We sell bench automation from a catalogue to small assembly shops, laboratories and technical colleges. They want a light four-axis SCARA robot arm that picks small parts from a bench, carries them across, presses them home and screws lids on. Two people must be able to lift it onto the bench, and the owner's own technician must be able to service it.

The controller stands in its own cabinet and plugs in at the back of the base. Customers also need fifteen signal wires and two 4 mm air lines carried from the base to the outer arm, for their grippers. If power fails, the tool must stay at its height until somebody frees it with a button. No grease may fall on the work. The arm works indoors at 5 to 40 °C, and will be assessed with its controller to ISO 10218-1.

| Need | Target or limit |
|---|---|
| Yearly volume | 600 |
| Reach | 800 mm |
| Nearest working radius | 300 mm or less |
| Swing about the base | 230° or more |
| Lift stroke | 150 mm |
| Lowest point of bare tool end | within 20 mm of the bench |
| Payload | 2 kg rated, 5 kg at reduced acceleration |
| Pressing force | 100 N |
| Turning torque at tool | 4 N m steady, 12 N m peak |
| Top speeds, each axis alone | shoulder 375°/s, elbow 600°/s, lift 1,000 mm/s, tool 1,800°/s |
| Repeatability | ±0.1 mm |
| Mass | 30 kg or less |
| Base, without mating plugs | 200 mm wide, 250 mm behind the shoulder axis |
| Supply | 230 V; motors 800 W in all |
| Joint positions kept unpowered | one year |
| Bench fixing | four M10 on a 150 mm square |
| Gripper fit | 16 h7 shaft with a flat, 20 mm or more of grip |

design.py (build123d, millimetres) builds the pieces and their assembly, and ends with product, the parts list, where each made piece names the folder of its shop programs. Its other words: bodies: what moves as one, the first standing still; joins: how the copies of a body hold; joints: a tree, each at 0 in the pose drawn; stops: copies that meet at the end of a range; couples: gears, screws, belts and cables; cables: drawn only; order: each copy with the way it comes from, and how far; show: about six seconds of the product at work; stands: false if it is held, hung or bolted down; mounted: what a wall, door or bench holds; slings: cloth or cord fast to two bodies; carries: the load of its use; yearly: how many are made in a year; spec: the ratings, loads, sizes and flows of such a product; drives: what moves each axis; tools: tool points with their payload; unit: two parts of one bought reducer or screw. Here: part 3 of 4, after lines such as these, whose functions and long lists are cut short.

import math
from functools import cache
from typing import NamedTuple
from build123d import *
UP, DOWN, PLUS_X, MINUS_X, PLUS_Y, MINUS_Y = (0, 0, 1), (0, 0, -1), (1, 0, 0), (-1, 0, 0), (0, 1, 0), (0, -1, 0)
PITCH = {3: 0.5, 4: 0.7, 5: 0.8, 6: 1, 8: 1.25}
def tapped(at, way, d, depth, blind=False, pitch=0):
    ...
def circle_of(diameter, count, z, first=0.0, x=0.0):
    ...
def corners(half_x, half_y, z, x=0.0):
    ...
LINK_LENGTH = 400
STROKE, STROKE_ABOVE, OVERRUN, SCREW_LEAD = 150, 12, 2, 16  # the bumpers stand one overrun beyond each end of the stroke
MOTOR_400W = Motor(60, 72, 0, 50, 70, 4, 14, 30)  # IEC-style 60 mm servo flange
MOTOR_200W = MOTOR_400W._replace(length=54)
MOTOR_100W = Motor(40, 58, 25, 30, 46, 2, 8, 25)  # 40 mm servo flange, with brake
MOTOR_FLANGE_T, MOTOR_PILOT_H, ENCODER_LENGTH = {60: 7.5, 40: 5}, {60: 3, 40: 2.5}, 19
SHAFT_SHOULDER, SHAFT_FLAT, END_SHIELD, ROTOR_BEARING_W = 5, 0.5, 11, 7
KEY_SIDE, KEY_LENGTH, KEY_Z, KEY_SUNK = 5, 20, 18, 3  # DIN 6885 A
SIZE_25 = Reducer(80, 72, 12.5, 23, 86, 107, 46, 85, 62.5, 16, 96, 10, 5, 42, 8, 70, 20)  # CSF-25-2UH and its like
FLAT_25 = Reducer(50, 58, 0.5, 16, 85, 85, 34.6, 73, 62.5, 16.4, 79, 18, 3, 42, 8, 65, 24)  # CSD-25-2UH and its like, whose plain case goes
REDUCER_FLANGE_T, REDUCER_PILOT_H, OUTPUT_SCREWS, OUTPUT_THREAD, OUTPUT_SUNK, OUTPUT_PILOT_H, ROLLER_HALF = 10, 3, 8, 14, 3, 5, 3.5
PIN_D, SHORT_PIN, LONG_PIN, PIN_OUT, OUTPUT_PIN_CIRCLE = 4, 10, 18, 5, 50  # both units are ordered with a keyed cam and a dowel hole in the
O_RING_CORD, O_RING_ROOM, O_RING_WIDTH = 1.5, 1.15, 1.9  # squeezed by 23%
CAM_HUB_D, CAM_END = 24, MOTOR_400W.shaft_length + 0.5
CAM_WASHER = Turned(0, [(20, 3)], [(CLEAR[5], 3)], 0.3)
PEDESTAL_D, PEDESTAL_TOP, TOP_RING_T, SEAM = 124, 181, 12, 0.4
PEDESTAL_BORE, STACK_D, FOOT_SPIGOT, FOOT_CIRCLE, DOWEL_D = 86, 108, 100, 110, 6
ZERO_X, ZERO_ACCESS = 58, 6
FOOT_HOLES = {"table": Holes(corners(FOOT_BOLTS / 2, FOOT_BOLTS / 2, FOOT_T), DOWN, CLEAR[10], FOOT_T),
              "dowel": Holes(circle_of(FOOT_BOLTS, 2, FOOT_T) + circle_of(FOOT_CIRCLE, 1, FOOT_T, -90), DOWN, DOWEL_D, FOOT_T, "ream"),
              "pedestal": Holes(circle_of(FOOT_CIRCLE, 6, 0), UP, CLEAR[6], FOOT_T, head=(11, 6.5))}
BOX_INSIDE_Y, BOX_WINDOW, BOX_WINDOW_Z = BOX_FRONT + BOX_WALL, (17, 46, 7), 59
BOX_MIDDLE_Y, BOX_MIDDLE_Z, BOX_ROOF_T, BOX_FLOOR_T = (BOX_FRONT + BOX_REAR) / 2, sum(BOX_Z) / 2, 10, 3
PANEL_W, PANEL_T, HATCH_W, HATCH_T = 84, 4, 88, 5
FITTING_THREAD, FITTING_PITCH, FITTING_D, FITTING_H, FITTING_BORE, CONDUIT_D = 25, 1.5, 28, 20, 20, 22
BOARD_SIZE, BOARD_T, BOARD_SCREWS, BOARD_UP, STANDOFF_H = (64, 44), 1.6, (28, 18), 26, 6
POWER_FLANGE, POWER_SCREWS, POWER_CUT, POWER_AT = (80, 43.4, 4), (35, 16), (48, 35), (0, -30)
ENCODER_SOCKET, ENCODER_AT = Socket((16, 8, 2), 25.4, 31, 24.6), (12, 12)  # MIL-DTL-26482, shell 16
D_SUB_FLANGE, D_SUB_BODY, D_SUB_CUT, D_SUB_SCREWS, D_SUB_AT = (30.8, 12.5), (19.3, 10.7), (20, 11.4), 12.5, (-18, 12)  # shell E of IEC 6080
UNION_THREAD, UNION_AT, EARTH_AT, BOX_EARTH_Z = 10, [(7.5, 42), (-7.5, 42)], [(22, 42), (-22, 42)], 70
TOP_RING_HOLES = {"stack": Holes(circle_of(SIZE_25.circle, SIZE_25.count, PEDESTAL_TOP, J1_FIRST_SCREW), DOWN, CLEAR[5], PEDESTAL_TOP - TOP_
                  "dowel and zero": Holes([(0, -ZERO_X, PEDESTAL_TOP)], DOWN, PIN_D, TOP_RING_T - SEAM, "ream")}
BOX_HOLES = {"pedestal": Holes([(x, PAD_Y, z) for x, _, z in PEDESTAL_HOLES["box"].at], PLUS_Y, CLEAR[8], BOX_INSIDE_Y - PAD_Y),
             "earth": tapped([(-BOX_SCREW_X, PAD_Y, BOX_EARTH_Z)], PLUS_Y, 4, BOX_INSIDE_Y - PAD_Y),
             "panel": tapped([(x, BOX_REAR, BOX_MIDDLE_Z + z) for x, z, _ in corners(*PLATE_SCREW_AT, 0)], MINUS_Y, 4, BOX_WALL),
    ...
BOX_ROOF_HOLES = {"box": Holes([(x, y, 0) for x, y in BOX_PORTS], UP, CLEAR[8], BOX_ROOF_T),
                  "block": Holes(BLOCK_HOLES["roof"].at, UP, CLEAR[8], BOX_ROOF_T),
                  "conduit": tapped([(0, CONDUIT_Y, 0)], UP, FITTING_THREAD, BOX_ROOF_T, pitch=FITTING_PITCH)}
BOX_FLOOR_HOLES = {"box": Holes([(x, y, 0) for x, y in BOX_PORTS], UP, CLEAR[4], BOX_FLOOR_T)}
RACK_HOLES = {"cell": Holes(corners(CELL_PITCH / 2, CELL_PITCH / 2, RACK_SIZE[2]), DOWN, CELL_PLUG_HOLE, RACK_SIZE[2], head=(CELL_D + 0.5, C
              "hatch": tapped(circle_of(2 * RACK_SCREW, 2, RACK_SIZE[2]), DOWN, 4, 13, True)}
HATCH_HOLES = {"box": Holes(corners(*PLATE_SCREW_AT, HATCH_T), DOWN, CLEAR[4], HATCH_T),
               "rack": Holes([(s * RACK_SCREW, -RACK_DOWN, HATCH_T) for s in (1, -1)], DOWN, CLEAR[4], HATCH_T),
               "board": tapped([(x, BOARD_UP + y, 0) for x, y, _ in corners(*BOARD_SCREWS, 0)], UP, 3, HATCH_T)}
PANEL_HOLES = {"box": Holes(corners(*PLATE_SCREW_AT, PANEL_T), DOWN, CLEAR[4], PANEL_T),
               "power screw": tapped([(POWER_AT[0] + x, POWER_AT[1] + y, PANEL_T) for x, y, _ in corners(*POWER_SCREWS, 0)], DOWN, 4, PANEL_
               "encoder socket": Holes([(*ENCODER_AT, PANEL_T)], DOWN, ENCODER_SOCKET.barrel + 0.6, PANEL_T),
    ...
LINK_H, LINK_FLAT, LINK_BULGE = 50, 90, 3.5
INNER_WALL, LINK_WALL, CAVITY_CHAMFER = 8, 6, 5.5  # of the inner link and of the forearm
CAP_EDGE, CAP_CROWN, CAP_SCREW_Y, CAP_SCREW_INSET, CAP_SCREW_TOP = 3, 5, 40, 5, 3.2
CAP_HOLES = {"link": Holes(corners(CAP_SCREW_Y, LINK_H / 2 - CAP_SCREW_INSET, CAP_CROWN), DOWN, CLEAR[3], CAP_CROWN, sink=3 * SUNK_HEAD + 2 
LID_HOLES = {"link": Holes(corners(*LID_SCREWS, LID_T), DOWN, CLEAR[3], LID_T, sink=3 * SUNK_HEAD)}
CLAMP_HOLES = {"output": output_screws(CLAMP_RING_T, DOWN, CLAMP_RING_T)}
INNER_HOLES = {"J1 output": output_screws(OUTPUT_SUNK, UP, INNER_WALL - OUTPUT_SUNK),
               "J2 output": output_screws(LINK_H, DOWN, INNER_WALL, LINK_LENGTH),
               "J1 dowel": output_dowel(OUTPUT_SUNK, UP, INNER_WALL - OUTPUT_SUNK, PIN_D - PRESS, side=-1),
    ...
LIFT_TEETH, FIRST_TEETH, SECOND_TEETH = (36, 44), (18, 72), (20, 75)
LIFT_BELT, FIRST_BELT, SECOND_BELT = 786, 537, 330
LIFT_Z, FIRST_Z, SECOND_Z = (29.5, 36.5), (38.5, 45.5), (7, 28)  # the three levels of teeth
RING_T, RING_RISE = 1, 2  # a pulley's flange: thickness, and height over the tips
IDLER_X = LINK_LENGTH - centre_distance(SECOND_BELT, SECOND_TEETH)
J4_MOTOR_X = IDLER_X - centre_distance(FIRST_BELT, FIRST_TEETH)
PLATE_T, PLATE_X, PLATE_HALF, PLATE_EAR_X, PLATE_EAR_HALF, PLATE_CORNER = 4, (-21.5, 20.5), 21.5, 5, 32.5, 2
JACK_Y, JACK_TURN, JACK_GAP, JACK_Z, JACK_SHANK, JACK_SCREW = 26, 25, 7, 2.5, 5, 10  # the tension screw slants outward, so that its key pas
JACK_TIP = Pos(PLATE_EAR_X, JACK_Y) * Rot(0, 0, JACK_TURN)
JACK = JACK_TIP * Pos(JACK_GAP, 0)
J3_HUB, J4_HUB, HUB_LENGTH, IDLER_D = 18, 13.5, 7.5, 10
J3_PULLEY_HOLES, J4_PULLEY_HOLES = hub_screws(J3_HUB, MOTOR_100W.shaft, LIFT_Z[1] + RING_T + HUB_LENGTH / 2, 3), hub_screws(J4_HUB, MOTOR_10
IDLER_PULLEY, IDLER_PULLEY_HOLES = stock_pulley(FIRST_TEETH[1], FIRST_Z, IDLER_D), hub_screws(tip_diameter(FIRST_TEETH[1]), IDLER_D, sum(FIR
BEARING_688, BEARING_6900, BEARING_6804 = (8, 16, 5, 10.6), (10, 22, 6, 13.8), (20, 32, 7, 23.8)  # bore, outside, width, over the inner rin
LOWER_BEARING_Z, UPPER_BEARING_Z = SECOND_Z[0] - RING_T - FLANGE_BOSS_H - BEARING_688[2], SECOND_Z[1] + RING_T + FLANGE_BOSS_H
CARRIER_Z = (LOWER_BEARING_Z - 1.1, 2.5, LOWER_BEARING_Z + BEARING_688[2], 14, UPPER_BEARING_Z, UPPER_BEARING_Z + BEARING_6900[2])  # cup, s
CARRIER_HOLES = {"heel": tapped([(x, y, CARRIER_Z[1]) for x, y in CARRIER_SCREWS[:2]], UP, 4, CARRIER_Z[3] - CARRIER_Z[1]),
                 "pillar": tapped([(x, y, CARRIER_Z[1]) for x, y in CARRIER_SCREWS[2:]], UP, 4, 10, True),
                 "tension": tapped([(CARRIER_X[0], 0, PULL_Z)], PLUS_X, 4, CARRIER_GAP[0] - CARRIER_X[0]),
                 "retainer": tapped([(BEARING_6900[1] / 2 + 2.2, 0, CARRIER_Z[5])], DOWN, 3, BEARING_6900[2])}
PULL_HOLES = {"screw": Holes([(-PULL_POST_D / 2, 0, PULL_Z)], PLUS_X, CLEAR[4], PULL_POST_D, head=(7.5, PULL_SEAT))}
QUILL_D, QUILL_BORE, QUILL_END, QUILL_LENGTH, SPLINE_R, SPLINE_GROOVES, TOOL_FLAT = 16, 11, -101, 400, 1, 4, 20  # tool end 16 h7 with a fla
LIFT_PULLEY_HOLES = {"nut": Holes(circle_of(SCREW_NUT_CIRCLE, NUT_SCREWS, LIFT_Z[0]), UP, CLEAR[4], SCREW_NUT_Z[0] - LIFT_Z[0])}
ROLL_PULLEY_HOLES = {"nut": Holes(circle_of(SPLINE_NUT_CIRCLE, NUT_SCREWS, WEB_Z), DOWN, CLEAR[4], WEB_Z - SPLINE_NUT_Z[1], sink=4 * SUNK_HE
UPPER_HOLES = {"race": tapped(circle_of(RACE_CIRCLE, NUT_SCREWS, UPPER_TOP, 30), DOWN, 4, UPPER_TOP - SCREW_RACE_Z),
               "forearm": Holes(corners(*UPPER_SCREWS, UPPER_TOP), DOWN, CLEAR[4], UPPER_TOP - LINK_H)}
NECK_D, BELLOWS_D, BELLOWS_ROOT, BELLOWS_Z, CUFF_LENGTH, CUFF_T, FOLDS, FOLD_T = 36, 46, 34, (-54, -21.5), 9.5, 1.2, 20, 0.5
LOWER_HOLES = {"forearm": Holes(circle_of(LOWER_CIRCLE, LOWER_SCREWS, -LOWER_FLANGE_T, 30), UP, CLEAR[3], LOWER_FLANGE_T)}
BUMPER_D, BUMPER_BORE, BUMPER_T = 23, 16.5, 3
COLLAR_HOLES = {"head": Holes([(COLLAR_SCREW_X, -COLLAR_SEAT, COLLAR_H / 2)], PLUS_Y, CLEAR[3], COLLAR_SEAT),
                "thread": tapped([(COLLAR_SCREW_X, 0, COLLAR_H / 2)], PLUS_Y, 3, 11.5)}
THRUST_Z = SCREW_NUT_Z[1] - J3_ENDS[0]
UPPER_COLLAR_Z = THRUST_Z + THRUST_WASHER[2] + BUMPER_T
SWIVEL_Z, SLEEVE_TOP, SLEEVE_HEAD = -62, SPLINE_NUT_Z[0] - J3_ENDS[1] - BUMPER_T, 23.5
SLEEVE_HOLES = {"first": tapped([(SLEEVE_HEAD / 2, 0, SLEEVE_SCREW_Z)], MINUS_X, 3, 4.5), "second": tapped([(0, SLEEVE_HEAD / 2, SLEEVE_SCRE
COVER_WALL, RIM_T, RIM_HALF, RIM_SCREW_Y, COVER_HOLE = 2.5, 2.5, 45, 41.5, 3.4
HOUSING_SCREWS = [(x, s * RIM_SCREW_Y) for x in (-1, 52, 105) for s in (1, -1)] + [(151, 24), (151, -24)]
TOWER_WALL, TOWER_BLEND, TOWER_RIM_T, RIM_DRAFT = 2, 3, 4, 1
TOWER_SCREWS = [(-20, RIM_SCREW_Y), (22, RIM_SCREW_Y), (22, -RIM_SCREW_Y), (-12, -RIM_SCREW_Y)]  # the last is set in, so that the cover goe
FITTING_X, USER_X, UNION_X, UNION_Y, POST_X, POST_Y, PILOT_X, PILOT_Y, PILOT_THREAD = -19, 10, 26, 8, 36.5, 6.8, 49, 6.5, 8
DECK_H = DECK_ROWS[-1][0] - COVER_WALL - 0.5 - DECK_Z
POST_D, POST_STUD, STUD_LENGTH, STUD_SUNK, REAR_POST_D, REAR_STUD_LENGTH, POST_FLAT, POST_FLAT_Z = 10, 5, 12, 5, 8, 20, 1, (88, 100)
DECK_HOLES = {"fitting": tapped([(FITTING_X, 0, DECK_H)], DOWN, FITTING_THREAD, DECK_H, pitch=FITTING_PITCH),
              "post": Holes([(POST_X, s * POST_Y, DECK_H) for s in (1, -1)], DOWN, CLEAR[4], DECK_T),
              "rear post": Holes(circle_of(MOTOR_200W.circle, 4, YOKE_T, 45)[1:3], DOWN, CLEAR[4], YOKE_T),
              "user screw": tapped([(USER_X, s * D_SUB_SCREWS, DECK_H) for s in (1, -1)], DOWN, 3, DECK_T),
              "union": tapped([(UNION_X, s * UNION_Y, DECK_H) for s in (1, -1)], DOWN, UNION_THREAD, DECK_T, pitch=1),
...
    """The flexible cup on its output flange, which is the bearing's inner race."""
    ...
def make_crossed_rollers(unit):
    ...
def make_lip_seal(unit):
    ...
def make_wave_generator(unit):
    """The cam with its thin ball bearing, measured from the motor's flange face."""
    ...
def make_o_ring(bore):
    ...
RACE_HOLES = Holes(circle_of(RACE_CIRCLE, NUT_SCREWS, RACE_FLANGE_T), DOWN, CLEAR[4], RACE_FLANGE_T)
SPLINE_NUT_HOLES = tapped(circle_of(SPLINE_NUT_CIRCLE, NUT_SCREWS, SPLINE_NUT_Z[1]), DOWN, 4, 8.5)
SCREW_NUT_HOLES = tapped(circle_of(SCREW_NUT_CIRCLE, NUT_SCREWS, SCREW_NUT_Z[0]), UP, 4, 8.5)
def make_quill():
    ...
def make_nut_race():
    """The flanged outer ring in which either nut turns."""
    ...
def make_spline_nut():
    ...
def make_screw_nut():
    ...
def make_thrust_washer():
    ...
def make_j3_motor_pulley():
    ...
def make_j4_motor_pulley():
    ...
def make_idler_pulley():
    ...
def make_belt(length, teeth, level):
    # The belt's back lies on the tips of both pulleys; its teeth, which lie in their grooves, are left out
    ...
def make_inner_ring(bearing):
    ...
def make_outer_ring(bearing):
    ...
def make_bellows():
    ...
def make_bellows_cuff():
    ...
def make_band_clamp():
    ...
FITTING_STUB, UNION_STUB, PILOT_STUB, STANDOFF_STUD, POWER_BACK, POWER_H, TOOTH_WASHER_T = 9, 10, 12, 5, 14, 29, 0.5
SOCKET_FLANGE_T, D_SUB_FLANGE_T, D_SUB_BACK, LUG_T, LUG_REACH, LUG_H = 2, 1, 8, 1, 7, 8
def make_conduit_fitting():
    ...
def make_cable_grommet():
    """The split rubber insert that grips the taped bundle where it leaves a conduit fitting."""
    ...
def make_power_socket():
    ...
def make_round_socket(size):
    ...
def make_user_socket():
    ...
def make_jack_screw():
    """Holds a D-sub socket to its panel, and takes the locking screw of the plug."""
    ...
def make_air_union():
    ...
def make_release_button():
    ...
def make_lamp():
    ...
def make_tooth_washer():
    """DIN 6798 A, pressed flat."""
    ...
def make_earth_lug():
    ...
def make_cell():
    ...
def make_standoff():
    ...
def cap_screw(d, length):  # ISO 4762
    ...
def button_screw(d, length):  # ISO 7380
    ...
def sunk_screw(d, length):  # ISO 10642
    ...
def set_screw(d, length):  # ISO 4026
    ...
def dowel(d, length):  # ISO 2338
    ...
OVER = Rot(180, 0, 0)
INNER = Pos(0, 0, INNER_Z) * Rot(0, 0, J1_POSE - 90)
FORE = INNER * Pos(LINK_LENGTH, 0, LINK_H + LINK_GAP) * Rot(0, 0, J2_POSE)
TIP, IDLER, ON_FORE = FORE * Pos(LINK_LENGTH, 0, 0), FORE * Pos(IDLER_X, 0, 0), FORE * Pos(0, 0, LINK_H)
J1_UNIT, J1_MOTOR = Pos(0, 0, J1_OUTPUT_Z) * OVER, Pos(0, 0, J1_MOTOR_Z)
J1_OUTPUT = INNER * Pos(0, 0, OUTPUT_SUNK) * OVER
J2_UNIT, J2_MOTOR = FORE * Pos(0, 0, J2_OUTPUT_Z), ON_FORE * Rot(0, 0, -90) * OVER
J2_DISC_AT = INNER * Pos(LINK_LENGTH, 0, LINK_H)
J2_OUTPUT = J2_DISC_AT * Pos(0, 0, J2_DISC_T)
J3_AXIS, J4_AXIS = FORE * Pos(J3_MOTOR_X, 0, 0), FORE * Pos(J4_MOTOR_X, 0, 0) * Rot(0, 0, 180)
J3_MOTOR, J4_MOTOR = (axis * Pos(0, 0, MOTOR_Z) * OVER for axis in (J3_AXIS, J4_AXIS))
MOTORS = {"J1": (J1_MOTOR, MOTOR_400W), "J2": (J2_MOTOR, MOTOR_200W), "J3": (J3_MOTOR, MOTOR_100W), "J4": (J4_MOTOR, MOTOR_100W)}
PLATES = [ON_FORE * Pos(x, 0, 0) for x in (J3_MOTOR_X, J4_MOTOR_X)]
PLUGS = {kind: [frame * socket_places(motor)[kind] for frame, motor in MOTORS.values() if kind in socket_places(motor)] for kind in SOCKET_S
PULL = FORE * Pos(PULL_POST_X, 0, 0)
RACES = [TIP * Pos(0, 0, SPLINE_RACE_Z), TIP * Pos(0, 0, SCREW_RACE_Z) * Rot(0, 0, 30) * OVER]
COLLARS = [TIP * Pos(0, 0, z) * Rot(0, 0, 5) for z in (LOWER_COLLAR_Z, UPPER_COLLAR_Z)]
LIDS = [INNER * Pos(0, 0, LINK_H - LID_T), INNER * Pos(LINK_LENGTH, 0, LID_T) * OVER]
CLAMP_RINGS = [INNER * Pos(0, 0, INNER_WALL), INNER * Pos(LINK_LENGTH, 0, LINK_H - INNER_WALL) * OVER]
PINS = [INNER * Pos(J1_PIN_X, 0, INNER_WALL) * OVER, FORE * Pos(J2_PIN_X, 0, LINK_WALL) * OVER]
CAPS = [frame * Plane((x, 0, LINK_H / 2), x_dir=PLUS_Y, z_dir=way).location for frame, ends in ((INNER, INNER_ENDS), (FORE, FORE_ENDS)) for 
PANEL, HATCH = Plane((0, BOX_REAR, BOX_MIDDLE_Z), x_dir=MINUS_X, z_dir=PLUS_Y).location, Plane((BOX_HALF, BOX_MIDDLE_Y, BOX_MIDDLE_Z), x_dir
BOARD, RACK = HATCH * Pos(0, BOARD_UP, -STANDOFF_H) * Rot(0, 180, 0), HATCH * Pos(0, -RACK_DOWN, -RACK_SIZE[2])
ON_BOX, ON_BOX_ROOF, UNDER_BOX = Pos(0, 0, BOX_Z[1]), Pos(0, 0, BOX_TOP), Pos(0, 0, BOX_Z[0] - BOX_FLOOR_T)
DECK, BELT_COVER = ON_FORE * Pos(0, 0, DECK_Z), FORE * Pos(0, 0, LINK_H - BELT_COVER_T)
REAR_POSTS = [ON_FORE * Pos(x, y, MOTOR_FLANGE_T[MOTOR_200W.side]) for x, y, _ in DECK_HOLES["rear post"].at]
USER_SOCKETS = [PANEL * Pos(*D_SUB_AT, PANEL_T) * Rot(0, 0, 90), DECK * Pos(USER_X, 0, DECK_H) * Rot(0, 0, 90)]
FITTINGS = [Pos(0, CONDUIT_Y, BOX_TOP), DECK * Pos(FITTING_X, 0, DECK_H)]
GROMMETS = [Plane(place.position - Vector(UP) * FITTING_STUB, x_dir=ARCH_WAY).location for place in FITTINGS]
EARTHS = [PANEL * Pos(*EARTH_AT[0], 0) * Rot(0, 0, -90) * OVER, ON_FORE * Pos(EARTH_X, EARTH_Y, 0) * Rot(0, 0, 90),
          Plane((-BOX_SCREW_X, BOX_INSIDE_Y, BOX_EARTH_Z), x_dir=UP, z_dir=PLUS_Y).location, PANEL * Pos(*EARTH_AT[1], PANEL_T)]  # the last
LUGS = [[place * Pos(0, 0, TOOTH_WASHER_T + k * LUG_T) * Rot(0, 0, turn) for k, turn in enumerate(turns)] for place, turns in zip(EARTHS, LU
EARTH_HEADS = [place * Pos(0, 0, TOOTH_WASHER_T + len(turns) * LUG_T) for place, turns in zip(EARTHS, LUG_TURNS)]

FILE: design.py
BAND_Z = (BELLOWS_Z[1] + CUFF_LENGTH / 2, BELLOWS_Z[0] - CUFF_LENGTH / 2)


def seats(frame, holes, sunk=0.0):
    """Where the screws of these holes bear: in the counterbore, or so far below the mouth."""
    return [frame * place for place in mouths(holes, holes.head[1] if holes.head else sunk)]


def set_screws(frame, table, shaft_d, length, flat=SHAFT_FLAT):
    """Set screws with their tips on the shaft, or on its flat."""
    return [place for name, holes in table.items() for place in seats(frame, holes, math.hypot(*holes.at[0][:2]) - shaft_d / 2 + flat * ("flat" in name) - length)]


def last_on_washer(places):
    """The last screw of an anodised plate earths it through a serrated washer."""
    return [*places[:-1], places[-1] * Pos(0, 0, TOOTH_WASHER_T)]


FLOOR_SEATS, HATCH_SEATS = seats(UNDER_BOX, BOX_FLOOR_HOLES["box"]), seats(HATCH, HATCH_HOLES["box"])
DECK_SEATS = seats(DECK, DECK_HOLES["post"]) + seats(DECK, DECK_HOLES["rear post"])
BONDS = [FLOOR_SEATS[-1], HATCH_SEATS[-1], DECK_SEATS[-1]]

if __name__ == "__main__":
    cam_washer, key, end_cap, lid, clamp_ring, motor_plate, jack_post = make_cam_washer(), make_key(), make_end_cap(), make_access_lid(), make_clamp_ring(), make_motor_plate(), make_jack_post()
    stop_pin, stop_sleeve, race, collar, bumper, band, cuff = make_stop_pin(), make_stop_sleeve(), make_nut_race(), make_stroke_collar(), make_bumper(), make_band_clamp(), make_bellows_cuff()
    post, rear_post, fitting, user_socket, union, lug, cell = make_deck_post(), make_rear_deck_post(), make_conduit_fitting(), make_user_socket(), make_air_union(), make_earth_lug(), make_cell()
    power_plug, brake_plug, encoder_plug, standoff, tooth_washer = make_plug("power"), make_plug("brake"), make_plug("encoder"), make_standoff(), make_tooth_washer()
    jack_screw, grommet, here = make_jack_screw(), make_cable_grommet(), Location()
    assembly = Compound(children=[
        here * make_foot(),  # Foot-1
        here * make_pedestal(),  # Pedestal-1
        Pos(0, -FOOT_CIRCLE / 2, 2) * dowel(DOWEL_D, 16),  # Foot dowel-1
        *[place * cap_screw(6, 16) for place in seats(here, FOOT_HOLES["pedestal"])],  # Foot screw
        here * make_j1_seat(),  # J1 reducer seat-1
        J1_MOTOR * make_stator(MOTOR_400W),  # J1 stator-1
        J1_MOTOR * make_rotor(MOTOR_400W),  # J1 rotor-1
        *[J1_MOTOR * place * make_rotor_bearing(MOTOR_400W) for place in rotor_bearing_places(MOTOR_400W)],  # J1 rotor bearing
        J1_MOTOR * make_encoder(MOTOR_400W),  # J1 encoder-1
        J1_MOTOR * make_wave_generator(SIZE_25),  # J1 wave generator-1
        J1_UNIT * make_circular_spline(SIZE_25),  # J1 circular spline-1
        J1_UNIT * make_crossed_rollers(SIZE_25),  # J1 crossed rollers-1
        J1_UNIT * make_lip_seal(SIZE_25),  # J1 lip seal-1
        J1_OUTPUT * make_flexspline(SIZE_25),  # J1 flexspline-1
        J1_UNIT * Pos(0, 0, SIZE_25.length + REDUCER_PILOT_H + O_RING_ROOM / 2) * make_o_ring(SIZE_25.o_ring),  # J1 O-ring-1
        J1_MOTOR * Pos(0, 0, O_RING_ROOM / 2) * make_o_ring(MOTOR_400W.pilot),  # J1 motor O-ring-1
        Pos(0, -ZERO_X, PEDESTAL_TOP - TOP_RING_T + PIN_OUT - SHORT_PIN) * dowel(PIN_D, SHORT_PIN),  # Top ring dowel-1
        here * make_top_ring(),  # Top ring-1
        *[place * cap_screw(5, 60) for place in seats(here, TOP_RING_HOLES["stack"])],  # J1 reducer screw
        *[frame * Pos(MOTOR_400W.shaft / 2 - KEY_SUNK, 0, KEY_Z) * key for frame in (J1_MOTOR, J2_MOTOR)],  # Cam key
        *[frame * Pos(0, 0, CAM_END) * cam_washer for frame in (J1_MOTOR, J2_MOTOR)],  # Cam washer
        *[frame * Pos(0, 0, CAM_END + CAM_WASHER.outside[0][1]) * cap_screw(5, 12) for frame in (J1_MOTOR, J2_MOTOR)],  # Cam screw
        *[place * cap_screw(4, 12) for place in seats(J1_MOTOR, motor_screw_holes(MOTOR_400W)) + [at for at in seats(J2_MOTOR, motor_screw_holes(MOTOR_200W)) if (FORE.inverse() * at).position.X > 0]],  # Large motor screw
        *[place * power_plug for place in PLUGS["power"]],  # Motor plug
        *[place * brake_plug for place in PLUGS["brake"]],  # Brake plug
        *[place * encoder_plug for place in PLUGS["encoder"]],  # Encoder plug

        here * make_connector_box(),  # Connector box-1
        *[Plane((x, BOX_INSIDE_Y, z), z_dir=PLUS_Y).location * cap_screw(8, 30) for x, _, z in BOX_HOLES["pedestal"].at],  # Box screw
        UNDER_BOX * make_box_floor(),  # Box floor-1
        *[place * button_screw(4, 10) for place in last_on_washer(FLOOR_SEATS)],  # Box floor screw
        ON_BOX * make_box_roof(),  # Box roof-1
        *[place * cap_screw(8, 25) for place in seats(here, BOX_HOLES["roof"], -BOX_ROOF_T)],  # Box roof screw
        ON_BOX_ROOF * make_stop_block(),  # Stop block-1
        *[place * cap_screw(8, 20) for place in seats(ON_BOX, BOX_ROOF_HOLES["block"])],  # Stop block screw
        ON_BOX_ROOF * make_buffer(),  # Buffer-1
        HATCH * make_battery_hatch(),  # Battery hatch-1
        *[place * button_screw(4, 10) for place in last_on_washer(HATCH_SEATS)],  # Hatch screw
        *[BOARD * Pos(at) * standoff for at in corners(*BOARD_SCREWS, -STANDOFF_H)],  # Standoff
        BOARD * make_battery_board(),  # Battery board-1
        *[BOARD * Pos(at) * button_screw(3, 6) for at in corners(*BOARD_SCREWS, BOARD_T)],  # Board screw
        RACK * make_battery_rack(),  # Battery rack-1
        *[place * button_screw(4, 16) for place in seats(HATCH, HATCH_HOLES["rack"])],  # Rack screw
        *[place * cell for place in seats(RACK, RACK_HOLES["cell"])],  # Backup cell
        PANEL * make_connector_panel(),  # Connector panel-1
        *[place * button_screw(4, 10) for place in seats(PANEL, PANEL_HOLES["box"])],  # Panel screw
        PANEL * Pos(*POWER_AT, PANEL_T) * make_power_socket(),  # Power socket-1
        *[place * button_screw(4, 8) for place in seats(PANEL, PANEL_HOLES["power screw"], -POWER_FLANGE[2])],  # Power socket screw
        PANEL * Pos(*ENCODER_AT, PANEL_T) * make_round_socket(ENCODER_SOCKET),  # Encoder socket-1
        *[place * button_screw(3, 6) for place in seats(PANEL, PANEL_HOLES["socket screw"], -SOCKET_FLANGE_T)],  # Socket screw
        *[place * user_socket for place in USER_SOCKETS],  # User socket
        *[place * Pos(at) * jack_screw for place in USER_SOCKETS for at in circle_of(2 * D_SUB_SCREWS, 2, D_SUB_FLANGE_T)],  # User socket screw
        *[place * union for place in seats(PANEL, PANEL_HOLES["union"]) + seats(DECK, DECK_HOLES["union"])],  # Air union
        *[place * tooth_washer for place in EARTHS + BONDS],  # Earth washer
        *[place * lug for stack in LUGS for place in stack],  # Earth lug
        *[place * button_screw(4, 6) for place in EARTH_HEADS[1::2]],  # Earth screw
        *[place * button_screw(4, 8) for place in EARTH_HEADS[::2]],  # Long earth screw
        *[place * fitting for place in FITTINGS],  # Conduit fitting
        *[place * grommet for place in GROMMETS],  # Cable grommet

        INNER * make_inner_link(),  # Inner link-1
        seats(INNER, INNER_HOLES["J1 dowel"], SHORT_PIN - PIN_OUT)[0] * dowel(PIN_D, SHORT_PIN),  # J1 dowel-1
        seats(INNER, INNER_HOLES["J2 dowel"], INNER_WALL)[0] * dowel(PIN_D, LONG_PIN),  # J2 dowel-1
        J2_DISC_AT * make_j2_output_disc(),  # J2 output disc-1
        *[place * clamp_ring for place in CLAMP_RINGS],  # Clamp ring
        *[place * cap_screw(8, 20) for place in seats(CLAMP_RINGS[0], CLAMP_HOLES["output"])],  # J1 output screw
        *[place * cap_screw(8, 25) for place in seats(CLAMP_RINGS[1], CLAMP_HOLES["output"])],  # J2 output screw
        *[place * lid for place in LIDS],  # Access lid
        *[place * sunk_screw(3, 8) for frame in LIDS for place in seats(frame, LID_HOLES["link"])],  # Lid screw
        *[place * stop_pin for place in PINS],  # Stop pin
        *[place * Pos(0, 0, LINK_WALL) * stop_sleeve for place in PINS],  # Stop sleeve
        *[place * sunk_screw(5, 16) for frame, table in ((INNER, INNER_HOLES), (FORE, FORE_HOLES)) for place in seats(frame, table["stop pin screw"])],  # Stop pin screw
        *[place * end_cap for place in CAPS],  # End cap
        *[place * sunk_screw(3, 10) for frame in CAPS for place in seats(frame, CAP_HOLES["link"], CAP_CROWN - CAP_SCREW_TOP)],  # End cap screw

        FORE * make_forearm(),  # Forearm-1
        FORE * make_j2_seat(),  # J2 reducer seat-1
        J2_MOTOR * make_stator(MOTOR_200W),  # J2 stator-1
        J2_MOTOR * make_rotor(MOTOR_200W),  # J2 rotor-1
        *[J2_MOTOR * place * make_rotor_bearing(MOTOR_200W) for place in rotor_bearing_places(MOTOR_200W)],  # J2 rotor bearing
        J2_MOTOR * make_encoder(MOTOR_200W),  # J2 encoder-1
        J2_MOTOR * make_wave_generator(FLAT_25),  # J2 wave generator-1
        J2_UNIT * make_circular_spline(FLAT_25),  # J2 circular spline-1
        J2_UNIT * make_crossed_rollers(FLAT_25),  # J2 crossed rollers-1
        J2_UNIT * make_lip_seal(FLAT_25),  # J2 lip seal-1
        J2_OUTPUT * make_flexspline(FLAT_25),  # J2 flexspline-1
        J2_UNIT * Pos(0, 0, FLAT_25.length + REDUCER_PILOT_H + O_RING_ROOM / 2) * make_o_ring(FLAT_25.o_ring),  # J2 O-ring-1
        J2_MOTOR * Pos(0, 0, O_RING_ROOM / 2) * make_o_ring(MOTOR_200W.pilot),  # J2 motor O-ring-1
        *[place * cap_screw(3, 50) for place in seats(J2_UNIT, case_holes(FLAT_25))],  # J2 reducer screw

        *[place * motor_plate for place in PLATES],  # Motor plate
        *[place * cap_screw(4, 10) for place in seats(FORE, FORE_HOLES["motor plate"], -PLATE_T)],  # Motor plate screw
        *[place * JACK * jack_post for place in PLATES],  # Jack post
        *[place * JACK_TIP * Pos(JACK_SCREW, 0, JACK_Z) * Rot(0, 90, 0) * set_screw(3, JACK_SCREW) for place in PLATES],  # Tension screw
        *[place * cap_screw(4, 10) for frame in (J3_MOTOR, J4_MOTOR) for place in seats(frame, motor_screw_holes(MOTOR_100W))],  # Small motor screw
        J3_MOTOR * make_stator(MOTOR_100W),  # J3 stator-1
        J3_MOTOR * make_rotor(MOTOR_100W),  # J3 rotor-1
        *[J3_MOTOR * place * make_rotor_bearing(MOTOR_100W) for place in rotor_bearing_places(MOTOR_100W)],  # J3 rotor bearing
        J3_MOTOR * make_brake(MOTOR_100W),  # J3 brake-1
        J3_MOTOR * make_encoder(MOTOR_100W),  # J3 encoder-1
        J3_AXIS * make_j3_motor_pulley(),  # J3 motor pulley-1
        *[place * set_screw(3, 5) for place in set_screws(J3_AXIS, J3_PULLEY_HOLES, MOTOR_100W.shaft, 5)],  # J3 set screw
        J3_AXIS * make_belt(LIFT_BELT, LIFT_TEETH, LIFT_Z),  # J3 belt-1
        J4_MOTOR * make_stator(MOTOR_100W),  # J4 stator-1
        J4_MOTOR * make_rotor(MOTOR_100W),  # J4 rotor-1
        *[J4_MOTOR * place * make_rotor_bearing(MOTOR_100W) for place in rotor_bearing_places(MOTOR_100W)],  # J4 rotor bearing
        J4_MOTOR * make_brake(MOTOR_100W),  # J4 brake-1
        J4_MOTOR * make_encoder(MOTOR_100W),  # J4 encoder-1
        J4_AXIS * make_j4_motor_pulley(),  # J4 motor pulley-1
        *[place * set_screw(3, 3) for place in set_screws(J4_AXIS, J4_PULLEY_HOLES, MOTOR_100W.shaft, 3)],  # J4 set screw
        FORE * Pos(J4_MOTOR_X, 0, 0) * make_belt(FIRST_BELT, FIRST_TEETH, FIRST_Z),  # J4 first belt-1
        IDLER * make_idler_shaft(),  # Idler shaft-1
        IDLER * Pos(0, 0, SECOND_Z[0]) * OVER * make_lower_pinion_flange(),  # Lower pinion flange-1
        IDLER * Pos(0, 0, SECOND_Z[1]) * make_upper_pinion_flange(),  # Upper pinion flange-1
        IDLER * make_idler_pulley(),  # Idler pulley-1
        *[place * set_screw(4, 8) for place in set_screws(IDLER, IDLER_PULLEY_HOLES, IDLER_D, 8)],  # Idler set screw
        IDLER * make_bearing_carrier(),  # Bearing carrier-1
        IDLER * Pos(0, 0, LOWER_BEARING_Z) * make_inner_ring(BEARING_688),  # Idler bearing inner ring-1
        IDLER * Pos(0, 0, LOWER_BEARING_Z) * make_outer_ring(BEARING_688),  # Idler bearing outer ring-1
        IDLER * Pos(0, 0, UPPER_BEARING_Z) * make_inner_ring(BEARING_6900),  # Upper idler bearing inner ring-1
        IDLER * Pos(0, 0, UPPER_BEARING_Z) * make_outer_ring(BEARING_6900),  # Upper idler bearing outer ring-1
        seats(IDLER, CARRIER_HOLES["retainer"])[0] * button_screw(3, 6),  # Retainer screw-1
        *[place * button_screw(4, 10) for name in ("heel", "pillar") for place in seats(IDLER, CARRIER_HOLES[name], -CARRIER_Z[1])],  # Carrier screw
        PULL * make_tension_post(),  # Tension post-1
        seats(PULL, PULL_HOLES["screw"])[0] * cap_screw(4, 30),  # Carrier tension screw-1
        IDLER * make_belt(SECOND_BELT, SECOND_TEETH, SECOND_Z),  # J4 second belt-1

        *[place * race for place in RACES],  # Nut race
        *[place * button_screw(4, 12) for frame in RACES for place in seats(frame, RACE_HOLES)],  # Race screw
        TIP * make_spline_nut(),  # Spline nut-1
        TIP * make_spline_nut_pulley(),  # Spline nut pulley-1
        *[place * sunk_screw(4, 10) for place in seats(TIP, ROLL_PULLEY_HOLES["nut"])],  # Spline nut screw
        TIP * make_screw_nut(),  # Screw nut-1
        TIP * make_screw_nut_pulley(),  # Screw nut pulley-1
        TIP * Pos(0, 0, LIFT_Z[0] - RING_T) * make_screw_nut_flange(),  # Screw nut flange-1
        *[place * button_screw(4, 16) for place in seats(TIP, LIFT_PULLEY_HOLES["nut"], -RING_T)],  # Screw nut screw
        TIP * make_upper_nut_housing(),  # Upper nut housing-1
        *[place * button_screw(4, 16) for place in seats(TIP, UPPER_HOLES["forearm"])],  # Upper housing screw
        TIP * make_lower_nut_housing(),  # Lower nut housing-1
        *[place * button_screw(3, 8) for place in seats(TIP, LOWER_HOLES["forearm"])],  # Lower housing screw
        TIP * make_quill(),  # Quill-1
        *[place * collar for place in COLLARS],  # Stroke collar
        *[place * cap_screw(3, 10) for frame in COLLARS for place in seats(frame, COLLAR_HOLES["head"])],  # Collar screw
        *[TIP * Pos(0, 0, z) * bumper for z in (SLEEVE_TOP, UPPER_COLLAR_Z - BUMPER_T)],  # Bumper
        TIP * Pos(0, 0, THRUST_Z) * make_thrust_washer(),  # Thrust washer-1
        TIP * make_swivel_sleeve(),  # Swivel sleeve-1
        *[place * set_screw(3, 4) for place in set_screws(TIP, SLEEVE_HOLES, QUILL_D, 4)],  # Sleeve set screw
        TIP * Pos(0, 0, SWIVEL_Z) * make_inner_ring(BEARING_6804),  # Swivel bearing inner ring-1
        TIP * Pos(0, 0, SWIVEL_Z) * make_outer_ring(BEARING_6804),  # Swivel bearing outer ring-1
        TIP * make_bellows_ring(),  # Bellows ring-1
        TIP * make_bellows(),  # Bellows-1
        *[TIP * Pos(0, 0, z - CUFF_LENGTH / 2) * cuff for z in BAND_Z],  # Bellows cuff
        *[TIP * Pos(0, 0, z) * Rot(0, 0, 150) * band for z in BAND_Z],  # Band clamp

        *[place * set_screw(POST_STUD, STUD_LENGTH) for place in seats(FORE, FORE_HOLES["deck post"], STUD_SUNK - STUD_LENGTH)],  # Deck stud
        *[place * post for place in seats(FORE, FORE_HOLES["deck post"])],  # Deck post
        *[place * Pos(0, 0, REAR_STUD_LENGTH - MOTOR_FLANGE_T[MOTOR_200W.side] - STUD_SUNK) * set_screw(4, REAR_STUD_LENGTH) for place in REAR_POSTS],  # Rear deck stud
        *[place * rear_post for place in REAR_POSTS],  # Rear deck post
        DECK * make_deck_plate(),  # Deck plate-1
        *[place * button_screw(4, 12) for place in last_on_washer(DECK_SEATS)],  # Deck screw
        DECK * Pos(PILOT_X, -PILOT_Y, DECK_H) * make_release_button(),  # Brake release button-1
        DECK * Pos(PILOT_X, PILOT_Y, DECK_H) * make_lamp(),  # Lamp-1
        BELT_COVER * make_belt_cover(),  # Belt cover-1
        *[place * sunk_screw(3, 8) for place in seats(BELT_COVER, BELT_COVER_HOLES["forearm"])],  # Belt cover screw
        ON_FORE * make_elbow_housing(),  # Elbow housing-1
        *[ON_FORE * Pos(x, y, RIM_T) * button_screw(3, 6) for x, y in HOUSING_SCREWS],  # Housing screw
        TIP * Pos(0, 0, LINK_H) * make_shaft_cover(),  # Shaft cover-1
        *[TIP * Pos(x, y, LINK_H + TOWER_RIM_T) * button_screw(3, 8) for x, y in TOWER_SCREWS],  # Shaft cover screw
    ])


# ---------------------------------------------------------------- the product
def point(frame, x=0.0, y=0.0, z=0.0):
    return [round(v, 3) for v in (frame * Pos(x, y, z)).position]


def toward(frame, way):
    return [round(v, 5) for v in (frame * Pos(Vector(way).normalized())).position - frame.position]


def copies(name, first, last=None):
    """Copies first to last; with one number, all of that many."""
    return [f"{name}-{k}" for k in (range(first, last + 1) if last else range(1, first + 1))]


def one(*names):
    return [f"{name}-1" for name in names]


def threads(holes):
    return [{"male": False, "d": holes.d, "pitch": holes.pitch, "from": list(at), "to": list(Vector(at) + Vector(holes.way) * holes.depth)} for at in holes.at]


def stud(d, pitch, length):
    return [{"male": True, "d": d, "pitch": pitch, "from": [0, 0, 0], "to": [0, 0, -length]}]


def made(folder, material, finish, **more):
    return {"folder": folder, "material": material, "finish": finish, **more}


def bought(name, material, finish, grams, **more):
    return {"bought": name, "material": material, "finish": finish, "grams": grams, **more}

def servo(axis, name, grams):
    motor = MOTORS[axis][1]
    parts = {f"{axis} stator": bought(name, "steel", "black paint", grams[0]),
             f"{axis} rotor": bought(name, "steel", "steel", grams[1], threads=threads(shaft_end_thread(motor)) if motor.shaft > 10 else []),
             f"{axis} rotor bearing": bought(name, "steel", "steel", 18 if motor.shaft > 10 else 8),
             f"{axis} encoder": bought(name, "PBT-GF30", "dark grey plastic", grams[2])}
    return parts | ({f"{axis} brake": bought(name, "steel", "grey paint", grams[3])} if motor.brake else {})


def timing_pulley(teeth, bore, material, grams, holes):
    return bought(f"flanged timing pulley, {teeth} teeth 3GT for a 6 mm belt, bore {bore}, two set screw holes", material, material, grams, threads=[thread for row in holes.values() for thread in threads(row)])


def strain_wave(axis, unit, kind, grams):
    name = f"strain wave reducer {kind}, {unit.ratio}:1, with crossed-roller bearing and lip seal"
    return {f"{axis} circular spline": bought(name, "steel", "blackened steel", grams[0]),
            f"{axis} flexspline": bought(name, "steel", "blackened steel", grams[1], threads=threads(output_holes(unit))),
            f"{axis} wave generator": bought(name, "steel", "steel", grams[2]),
            f"{axis} crossed rollers": bought(name, "steel", "steel", grams[3]),
            f"{axis} lip seal": bought(name, "rubber NBR", "black rubber", grams[4]),
            f"{axis} O-ring": {"bought": f"ORING {unit.o_ring}x{O_RING_CORD}"}}


ALLOY, PROFILE, FREE_STEEL, SHEET_STEEL, SHEET_ALLOY = "aluminium 6061-T6", "aluminium 6063-T6", "free-cutting steel 11SMnPb30", "steel DC01", "aluminium 5052-H32"
SATIN, WHITE = "#b9babd aluminium", "#e4e5dd plastic"
SCREW_SPLINE = f"ball screw spline {QUILL_D} x {SCREW_LEAD} lead, {QUILL_LENGTH} long, with rotary screw nut and rotary spline nut"
BELLOWS = f"bellows of coated fabric, 19 to 175 long, with two sewn rubber cuffs for {NECK_D} mm necks"
BRAKED_MOTOR = "AC servo motor 200 V 100 W, 0.32 N m, 40 mm flange, with 24 V spring-applied brake and 17-bit absolute encoder"
STANDARD = {"ISO4762": {"Foot screw": "M6x16", "J1 reducer screw": "M5x60", "Cam screw": "M5x12", "Large motor screw": "M4x12", "Box screw": "M8x30", "Box roof screw": "M8x25", "Stop block screw": "M8x20",
                        "J1 output screw": "M8x20", "J2 output screw": "M8x25", "J2 reducer screw": "M3x50", "Motor plate screw": "M4x10", "Small motor screw": "M4x10", "Carrier tension screw": "M4x30",
                        "Collar screw": "M3x10"},
            "ISO7380": {"Board screw": "M3x6", "Rack screw": "M4x16", "Panel screw": "M4x10", "Hatch screw": "M4x10", "Box floor screw": "M4x10", "Power socket screw": "M4x8", "Socket screw": "M3x6",
                        "Earth screw": "M4x6", "Long earth screw": "M4x8", "Carrier screw": "M4x10", "Retainer screw": "M3x6", "Race screw": "M4x12", "Screw nut screw": "M4x16", "Upper housing screw": "M4x16",
                        "Lower housing screw": "M3x8", "Deck screw": "M4x12", "Housing screw": "M3x6", "Shaft cover screw": "M3x8"},
            "ISO10642": {"End cap screw": "M3x10", "Lid screw": "M3x8", "Belt cover screw": "M3x8", "Spline nut screw": "M4x10", "Stop pin screw": "M5x16"},
            "ISO4026": {"Tension screw": "M3x10", "J3 set screw": "M3x5", "J4 set screw": "M3x3", "Idler set screw": "M4x8", "Sleeve set screw": "M3x4", "Deck stud": "M5x12", "Rear deck stud": "M4x20"},
            "ISO2338": {"Foot dowel": "6x16", "Top ring dowel": "4x10", "J1 dowel": "4x10", "J2 dowel": "4x18"},
            "BEARING": {"Idler bearing inner ring": "688", "Idler bearing outer ring": "688", "Upper idler bearing inner ring": "6900", "Upper idler bearing outer ring": "6900",
                        "Swivel bearing inner ring": "6804-2RS", "Swivel bearing outer ring": "6804-2RS"}}
BRIGHT_SCREWS = ("End cap screw", "Housing screw", "Shaft cover screw", "Lid screw", "Belt cover screw", "Carrier screw", "Lower housing screw", "Panel screw", "Hatch screw", "Box floor screw",
                 "Box roof screw", "Power socket screw", "Socket screw", "Rack screw", "Deck screw", "Earth screw", "Long earth screw", "Stop pin screw", "J1 reducer screw", "J2 reducer screw")
PIECES = {
    "Foot": made("foot", "mild steel S235", "nickel"),
    "Pedestal": made("pedestal", ALLOY, SATIN),
    "J1 reducer seat": made("j1_seat", "steel C45", "blackened steel"),
    "Top ring": made("top_ring", ALLOY, SATIN),
    "Cam washer": made("cam_washer", FREE_STEEL, "blackened steel"),
    "Connector box": made("connector_box", PROFILE, SATIN),
    "Box roof": made("box_roof", "structural steel S355", "zinc steel"),
    "Box floor": made("box_floor", SHEET_ALLOY, SATIN),
    "Stop block": made("stop_block", "structural steel S355", "zinc steel"),
    "Buffer": made("buffer", "rubber NBR", "black rubber"),
    "Battery hatch": made("battery_hatch", SHEET_ALLOY, SATIN),
    "Connector panel": made("connector_panel", "mild steel S235", "zinc steel"),
    "Battery board": made("battery_board", "FR4", "green"),
    "Battery rack": made("battery_rack", "acetal (POM)", "white plastic"),
    "Inner link": made("inner_link", PROFILE, SATIN),
    "Forearm": made("forearm", PROFILE, SATIN),
    "End cap": made("end_cap", PROFILE, SATIN),
    "Access lid": made("access_lid", SHEET_ALLOY, SATIN),
    "Belt cover": made("belt_cover", SHEET_ALLOY, SATIN),
    "Clamp ring": made("clamp_ring", "structural steel S355", "blackened steel"),
    "J2 output disc": made("j2_output_disc", "steel C45", "blackened steel"),
    "Stop pin": made("stop_pin", "alloy steel 42CrMo4", "blackened steel"),
    "Stop sleeve": made("stop_sleeve", "TPU", "#d9c07a plastic"),
    "J2 reducer seat": made("j2_seat", "steel C45", "blackened steel"),
    "Motor plate": made("motor_plate", "mild steel S235", "zinc steel"),
    "Jack post": made("jack_post", FREE_STEEL, "blackened steel"),
    "Tension post": made("tension_post", FREE_STEEL, "blackened steel"),
    "Screw nut pulley": made("screw_nut_pulley", ALLOY, "aluminium"),
    "Screw nut flange": made("screw_nut_flange", SHEET_STEEL, "zinc steel"),
    "Spline nut pulley": made("spline_nut_pulley", ALLOY, "aluminium"),
    "Idler shaft": made("idler_shaft", "steel C45", "blackened steel"),
    "Lower pinion flange": made("lower_pinion_flange", FREE_STEEL, "blackened steel"),
    "Upper pinion flange": made("upper_pinion_flange", FREE_STEEL, "blackened steel"),
    "Bearing carrier": made("bearing_carrier", ALLOY, SATIN),
    "Upper nut housing": made("upper_nut_housing", ALLOY, "aluminium"),
    "Lower nut housing": made("lower_nut_housing", ALLOY, "aluminium"),
    "Stroke collar": made("stroke_collar", FREE_STEEL, "nickel"),
    "Bumper": made("bumper", "rubber NBR", "black rubber"),
    "Swivel sleeve": made("swivel_sleeve", FREE_STEEL, "nickel"),
    "Bellows ring": made("bellows_ring", ALLOY, "aluminium"),
    "Deck post": made("deck_post", FREE_STEEL, "zinc steel"),
    "Rear deck post": made("rear_deck_post", FREE_STEEL, "zinc steel"),
    "Deck plate": made("deck_plate", ALLOY, SATIN),
    "Elbow housing": made("elbow_housing", "ABS V0", WHITE),
    "Shaft cover": made("shaft_cover", "ABS V0", WHITE),
    **servo("J1", "AC servo motor 200 V 400 W, 1.27 N m, 60 mm flange, with shaft seal and 17-bit absolute encoder", (1000, 280, 100)),
    **servo("J2", "AC servo motor 200 V 200 W, 0.64 N m, 60 mm flange, with shaft seal and 17-bit absolute encoder", (660, 190, 100)),
    **servo("J3", BRAKED_MOTOR, (350, 110, 50, 200)),
    **servo("J4", BRAKED_MOTOR, (350, 110, 50, 200)),
    **strain_wave("J1", SIZE_25, "size 25", (690, 600, 170, 35, 5)),
    **strain_wave("J2", FLAT_25, "size 25, flat type", (720, 300, 150, 26, 4)),
    "J1 motor O-ring": {"bought": f"ORING {MOTOR_400W.pilot}x{O_RING_CORD}"},
    "J2 motor O-ring": {"bought": f"ORING {MOTOR_200W.pilot}x{O_RING_CORD}"},
    "Cam key": bought("parallel key DIN 6885 A 5x5x20", "steel", "steel", 4),
    "Quill": bought(SCREW_SPLINE, "steel", "chrome", 320),
    "Spline nut": bought(SCREW_SPLINE, "steel", "steel", 215, threads=threads(SPLINE_NUT_HOLES)),
    "Screw nut": bought(SCREW_SPLINE, "steel", "steel", 205, threads=threads(SCREW_NUT_HOLES)),
    "Nut race": bought(SCREW_SPLINE, "steel", "steel", 165),
    "Thrust washer": bought("PTFE-lined steel thrust washer 16 x 30 x 1.5", "steel", "grey paint", 5),
    "J3 motor pulley": timing_pulley(LIFT_TEETH[0], MOTOR_100W.shaft, "aluminium", 23, J3_PULLEY_HOLES),
    "J4 motor pulley": timing_pulley(FIRST_TEETH[0], MOTOR_100W.shaft, "steel", 15, J4_PULLEY_HOLES),
    "Idler pulley": timing_pulley(FIRST_TEETH[1], IDLER_D, "aluminium", 84, IDLER_PULLEY_HOLES),
    "J3 belt": bought(f"toothed belt {LIFT_BELT}-3GT-6, glass cord", "rubber CR", "black rubber", 12),
    "J4 first belt": bought(f"toothed belt {FIRST_BELT}-3GT-6, glass cord", "rubber CR", "black rubber", 8),
    "J4 second belt": bought(f"toothed belt {SECOND_BELT}-3GT-20, glass cord", "rubber CR", "black rubber", 17),
    "Bellows": bought(BELLOWS, "fabric", "black rubber", 16),
    "Bellows cuff": bought(BELLOWS, "rubber CR", "black rubber", 2),
    "Band clamp": bought("worm-drive band clamp 32-45 x 8", "stainless steel 304", "stainless steel", 12),
    "Motor plug": bought("keyed servo power plug, 4 pins 250 V 10 A, side entry", "PBT-GF30", "black plastic", 4),
    "Brake plug": bought("keyed servo brake plug, 2 pins, side entry", "PBT-GF30", "black plastic", 3),
    "Encoder plug": bought("keyed servo encoder plug, 7 pins, shielded, side entry", "PBT-GF30", "black plastic", 4),
    "Power socket": bought("heavy-duty socket size 6B in a bulkhead housing, 24 pins and leading earth, 250 V 10 A, wires to 2.5 mm2", "aluminium", "grey paint", 140),
    "Encoder socket": bought("flanged bayonet socket MIL-DTL-26482 16-26, 26 pins, shielded", "aluminium", "nickel", 32),
    "User socket": bought("D-sub socket, 15 pins high density", "steel", "nickel", 8),
    "User socket screw": bought("D-sub jack screw, hexagon 5, M3 stud", "brass", "nickel", 1, threads=stud(3, PITCH[3], STANDOFF_STUD)),
    "Air union": bought("push-in bulkhead union for 4 mm tube, M10x1", "brass", "nickel", 7, threads=stud(UNION_THREAD, 1, UNION_STUB)),
    "Brake release button": bought("push button, two poles, 24 V 1 A, M8x0.75", "brass", "black plastic", 4, threads=stud(PILOT_THREAD, 0.75, PILOT_STUB)),
    "Lamp": bought("LED indicator 24 V 0.5 W, M8x0.75", "brass", "orange plastic", 4, threads=stud(PILOT_THREAD, 0.75, PILOT_STUB)),
    "Earth washer": bought("serrated lock washer DIN 6798 A4.3", "steel", "zinc steel", 0.1),
    "Earth lug": bought("crimp ring terminal M4, 1.5 mm2", "copper", "tin", 1),
    "Backup cell": bought("lithium cell ER14250 3.6 V 1.2 Ah, primary, with lead and plug", "steel", "#d8d8d8 plastic", 10),
    "Standoff": bought("hexagon standoff M3 x 6, male and female", "brass", "brass", 1.3, threads=stud(3, PITCH[3], STANDOFF_STUD) + threads(tapped([(0, 0, STANDOFF_H)], DOWN, 3, STANDOFF_H - 1))),
    "Conduit fitting": bought("swivel conduit fitting M25x1.5", "PA6", "black plastic", 14, threads=stud(FITTING_THREAD, FITTING_PITCH, FITTING_STUB)),
    "Cable grommet": bought("split cable grommet for M25 fittings, for a 16 mm bundle", "rubber NBR", "black rubber", 3),
    **{name: {"bought": f"{standard} {size}"} | ({"finish": "zinc steel"} if name in BRIGHT_SCREWS else {}) for standard, sizes in STANDARD.items() for name, size in sizes.items()},
}

BODIES = {
    "base": one("Foot", "Pedestal"),
    "J1 rotor": one("J1 rotor", "J1 wave generator", "Cam key", "Cam washer", "Cam screw"),
    "inner link": one("Inner link", "J1 flexspline", "J2 flexspline", "J1 dowel", "J2 dowel", "J2 output disc", "Stop pin", "Stop sleeve") + copies("Clamp ring", 2) + copies("Stop pin screw", 4)
    + copies("J1 output screw", 8) + copies("J2 output screw", 8) + copies("Access lid", 2) + copies("Lid screw", 8) + copies("End cap", 2) + copies("End cap screw", 8),
    "forearm": one("Forearm", "J2 reducer seat", "J2 stator", "J2 encoder", "J2 circular spline", "J2 crossed rollers", "J2 lip seal", "J2 O-ring", "J2 motor O-ring", "J3 stator", "J3 brake", "J3 encoder", "J4 stator",
                   "J4 brake", "J4 encoder", "J3 belt", "J4 first belt", "J4 second belt", "Bearing carrier", "Idler bearing outer ring", "Upper idler bearing outer ring", "Retainer screw", "Tension post",
                   "Carrier tension screw", "Upper nut housing", "Lower nut housing", "Bellows", "Bellows cuff", "Band clamp", "Deck plate", "Brake release button", "Lamp", "Belt cover", "Elbow housing", "Shaft cover")
    + ["Earth lug-5", "Earth screw-1", "Earth washer-7"]
    + [f"{name}-2" for name in ("Stop pin", "Stop sleeve", "User socket", "Earth washer", "Conduit fitting", "Cable grommet")] + copies("Stop pin screw", 5, 8)
    + copies("End cap", 3, 4) + copies("End cap screw", 9, 16) + copies("Large motor screw", 5, 6) + copies("Motor plug", 2, 4) + copies("Brake plug", 2) + copies("Encoder plug", 2, 4)
    + copies("J2 reducer screw", FLAT_25.count) + copies("Motor plate", 2) + copies("Motor plate screw", 8) + copies("Jack post", 2) + copies("Tension screw", 2) + copies("Small motor screw", 4)
    + copies("Carrier screw", 4) + copies("Nut race", 2) + copies("Race screw", 12) + copies("Upper housing screw", 4) + copies("Lower housing screw", 4) + copies("Deck stud", 2) + copies("Deck post", 2)
    + copies("Rear deck stud", 2) + copies("Rear deck post", 2) + copies("Deck screw", 4) + copies("User socket screw", 3, 4) + copies("Air union", 3, 4) + copies("Belt cover screw", 6)
    + copies("Housing screw", 8) + copies("Shaft cover screw", 4) + [name for axis in ("J2", "J3", "J4") for name in copies(f"{axis} rotor bearing", 2)],
    "J2 rotor": one("J2 rotor", "J2 wave generator") + ["Cam key-2", "Cam washer-2", "Cam screw-2"],
    "J3 rotor": one("J3 rotor", "J3 motor pulley") + copies("J3 set screw", 2),
    "screw nut": one("Screw nut", "Screw nut pulley", "Screw nut flange") + copies("Screw nut screw", 6),
    "J4 rotor": one("J4 rotor", "J4 motor pulley") + copies("J4 set screw", 2),
    "idler": one("Idler shaft", "Idler pulley", "Lower pinion flange", "Upper pinion flange", "Idler bearing inner ring", "Upper idler bearing inner ring") + copies("Idler set screw", 2),
    "spline nut": one("Spline nut", "Spline nut pulley") + copies("Spline nut screw", 6),
    "quill": one("Quill", "Swivel sleeve", "Swivel bearing inner ring", "Thrust washer") + copies("Stroke collar", 2) + copies("Collar screw", 2) + copies("Bumper", 2) + copies("Sleeve set screw", 2),
    "bellows ring": one("Bellows ring", "Swivel bearing outer ring") + ["Bellows cuff-2", "Band clamp-2"],
}


def hinge(name, on, moves, frame, z, **more):
    return {"name": name, "type": "hinge", "on": on, "moves": moves, "at": point(frame, z=z), "axis": UP, **more}


def put(names, way=UP, travel=30, frame=Location()):
    return {"put": [names] if isinstance(names, str) else names, "from": toward(frame, way), "travel": travel}


def first(*names):
    return {"put": list(names)}


def group(name, *steps):
    return {"group": name, "steps": list(steps)}


def motor_parts(axis):
    return one(f"{axis} stator", f"{axis} rotor", f"{axis} encoder", *[f"{axis} brake"] * bool(MOTORS[axis][1].brake)) + copies(f"{axis} rotor bearing", 2)


def key_step(axis, k):
    return put(f"Cam key-{k}", PLUS_X, 15, MOTORS[axis][0])


def cam_steps(axis, k, way):
    """The wave generator and its end washer go onto a motor's keyed shaft."""
    return [put(f"{axis} wave generator-1", way, 45), put(f"Cam washer-{k}", way, 25), put(f"Cam screw-{k}", way, 30)]


def belt_motor_steps(axis, k, frame):
    """The motor is held forward of its place while its pulley is hooked into the slack belt; then it is drawn back, tensioned and screwed down."""
    return [group(f"{axis} drive", first(*motor_parts(axis)), put(f"Motor plate-{k}", DOWN), put(copies("Small motor screw", 2 * k - 1, 2 * k), UP, 110), put(f"{axis} motor pulley-1", DOWN),
                  put(f"{axis} set screw-1", PLUS_X, 10, frame), put(f"{axis} set screw-2", PLUS_Y, 10, frame)),
            put(f"@{axis} drive", UP, 45), put(f"Tension screw-{k}", PLUS_X, 14, FORE * JACK), put(copies("Motor plate screw", 4 * k - 3, 4 * k), UP, 20)]


def belt_step(name):
    """A slack belt is laid in from above, over the idler pulley."""
    return {"put": one(name), "in_place": "threaded"}


def earth_steps(k, lugs, earth_screw, way, travel):
    return [put(name, way, travel) for name in (f"Earth washer-{k}", *copies("Earth lug", *lugs), earth_screw)]


def cap_steps(k):
    return [put(f"End cap-{k}", UP, 10, CAPS[k - 1]), put(copies("End cap screw", 4 * k - 3, 4 * k), UP, 15, CAPS[k - 1])]


# Every screw and stud goes in with medium threadlocker, except the earth screws and those of the covers, lids, hatch and panel. Each strain-wave unit is greased before it goes in.
ORDER = [
    group("column", first("Pedestal-1"), put("Foot dowel-1", DOWN, 20), put("Top ring dowel-1", UP, 15), put("Foot-1", DOWN, 20), put(copies("Foot screw", 6), DOWN)),
    first("@column"),
    group("J1 drive", first(*motor_parts("J1")), put("J1 motor O-ring-1", UP, 40), put("J1 reducer seat-1", UP, 40), put(copies("Large motor screw", 4), DOWN, 100), key_step("J1", 1), *cam_steps("J1", 1, UP),
          put("J1 O-ring-1"), put(one("Motor plug", "Encoder plug"), PLUS_Y, 10)),
    put("@J1 drive", UP, 150),
    put(one("J1 circular spline", "J1 flexspline", "J1 crossed rollers", "J1 lip seal"), UP, 45),
    put("Top ring-1", UP, 45), put(copies("J1 reducer screw", 10), UP, 75),
    group("box", first("Connector box-1"), put("Box floor-1", DOWN, 10), put("Earth washer-5", DOWN, 10), put(copies("Box floor screw", 4), DOWN, 15)),
    put("@box", PLUS_Y), put(copies("Box screw", 4), PLUS_Y, 160), *earth_steps(3, (6, 7), "Long earth screw-2", PLUS_Y, 130),
    group("stop", first("Box roof-1"), put("Stop block-1", UP, 15), put(copies("Stop block screw", 3), DOWN), put("Buffer-1", UP, 15)), put("@stop"), put(copies("Box roof screw", 4)),
    group("inner link", first("Inner link-1"), put("J1 dowel-1", DOWN, 15), put("J2 dowel-1", UP, 20),
          {"put": ["Stop pin-1"], "path": [[0, 0, 20], [190 * v for v in toward(INNER, MINUS_X)]]}, put(copies("Stop pin screw", 4), DOWN, 20), put("Stop sleeve-1", DOWN, 20)),
    put("@inner link"), put("Clamp ring-1", UP, 55), put(copies("J1 output screw", 8), UP, 70), put("J2 output disc-1", UP, 20),
    group("forearm",
          first("Forearm-1"), put(copies("Jack post", 2), UP, 10),
          put("Stop pin-2", UP, 70), put(copies("Stop pin screw", 5, 8), DOWN, 20), put("Stop sleeve-2", DOWN, 20),
          # The spline nut's balls are caged, so it may leave the shaft
          put(one("Nut race", "Spline nut"), UP, 85), put(copies("Race screw", 6), UP, 55),
          put("Lower nut housing-1", DOWN), put(copies("Lower housing screw", 4), DOWN),
          group("idler shaft", first("Idler shaft-1"), put("Lower pinion flange-1", DOWN, 10), put(one("Idler bearing inner ring", "Idler bearing outer ring"), DOWN, 10),
                put("Upper pinion flange-1", UP, 25), put(one("Upper idler bearing inner ring", "Upper idler bearing outer ring"), UP, 25)),
          group("idler", first("Bearing carrier-1"), put("@idler shaft", UP, 45), put("Retainer screw-1", UP, 10), put("Idler pulley-1", UP, 15),
                put("Idler set screw-1", PLUS_X, 40, FORE), put("Idler set screw-2", PLUS_Y, 40, FORE)),
          # The second belt is wider than the room over its pulley, so idler, belt and pulley go in as a set: down through the roof, forward under it, and down onto the spline nut
          group("second stage", first("@idler"), belt_step("J4 second belt"), put("Spline nut pulley-1")),
          {"put": ["@second stage"], "path": [[0, 0, 15], [(LINK_LENGTH - IDLER_X) * v for v in toward(FORE, MINUS_X)], [0, 0, 40]]},
          put(copies("Spline nut screw", 6), UP, 45), put("Tension post-1", UP, 55), put("Carrier tension screw-1", MINUS_X, 35, FORE), put(copies("Carrier screw", 4), DOWN, 15),
          belt_step("J3 belt"),
          # The screw nut never leaves the shaft: its housing and pulley go on over the shaft's ends, and all is lowered into the lift belt's loop and the spline nut
          group("screw-spline", first("Quill-1", "Screw nut-1", "Nut race-2"), put("Upper nut housing-1", UP, 260), put(copies("Race screw", 7, 12), DOWN),
                put("Screw nut pulley-1", DOWN, 150), put("Screw nut flange-1", DOWN, 140), put(copies("Screw nut screw", 6), DOWN)),
          put("@screw-spline", UP, 170), put(copies("Upper housing screw", 4)),
          *belt_motor_steps("J3", 1, J3_AXIS), belt_step("J4 first belt"), *belt_motor_steps("J4", 2, J4_AXIS),
          # The cam is wider than the seat's bore, so it goes onto the motor from below, and the reducer over it
          put("J2 reducer seat-1", DOWN, 55), group("J2 drive", first(*motor_parts("J2")), put("J2 motor O-ring-1", DOWN, 40), key_step("J2", 2)),
          put("@J2 drive", UP, 45), put(copies("Large motor screw", 5, 6), UP, 85),
          *cam_steps("J2", 2, DOWN), put("J2 O-ring-1", DOWN, 45),
          put(one("J2 circular spline", "J2 flexspline", "J2 crossed rollers", "J2 lip seal"), DOWN, 45), put(copies("J2 reducer screw", FLAT_25.count), DOWN, 60),
          put(copies("Rear deck stud", 2), UP, 85), put(copies("Rear deck post", 2), UP, 120),
          group("upper stop", first("Stroke collar-2"), put("Bumper-2", DOWN, 10), put("Thrust washer-1", DOWN, 10)), put("@upper stop", UP, 90), put("Collar screw-2", MINUS_Y, 20, COLLARS[1]),
          # Where the sleeve will sit, the shaft's grooves are first degreased and filled with oil-resistant sealant
          group("swivel", first("Bellows ring-1"), put(one("Swivel bearing inner ring", "Swivel bearing outer ring"), UP, 15), put("Swivel sleeve-1", UP, 15), put("Bumper-1", UP, 10)),
          put("@swivel", DOWN, 70), put("Sleeve set screw-1", PLUS_X, 10, TIP), put("Sleeve set screw-2", PLUS_Y, 10, TIP),
          put("Stroke collar-1", DOWN, 40), put("Collar screw-1", MINUS_Y, 20, COLLARS[0]),
          group("bellows", first("Bellows-1", *copies("Bellows cuff", 2)), put("Band clamp-1", UP, 15), put("Band clamp-2", DOWN, 15)), put("@bellows", DOWN, 100)),
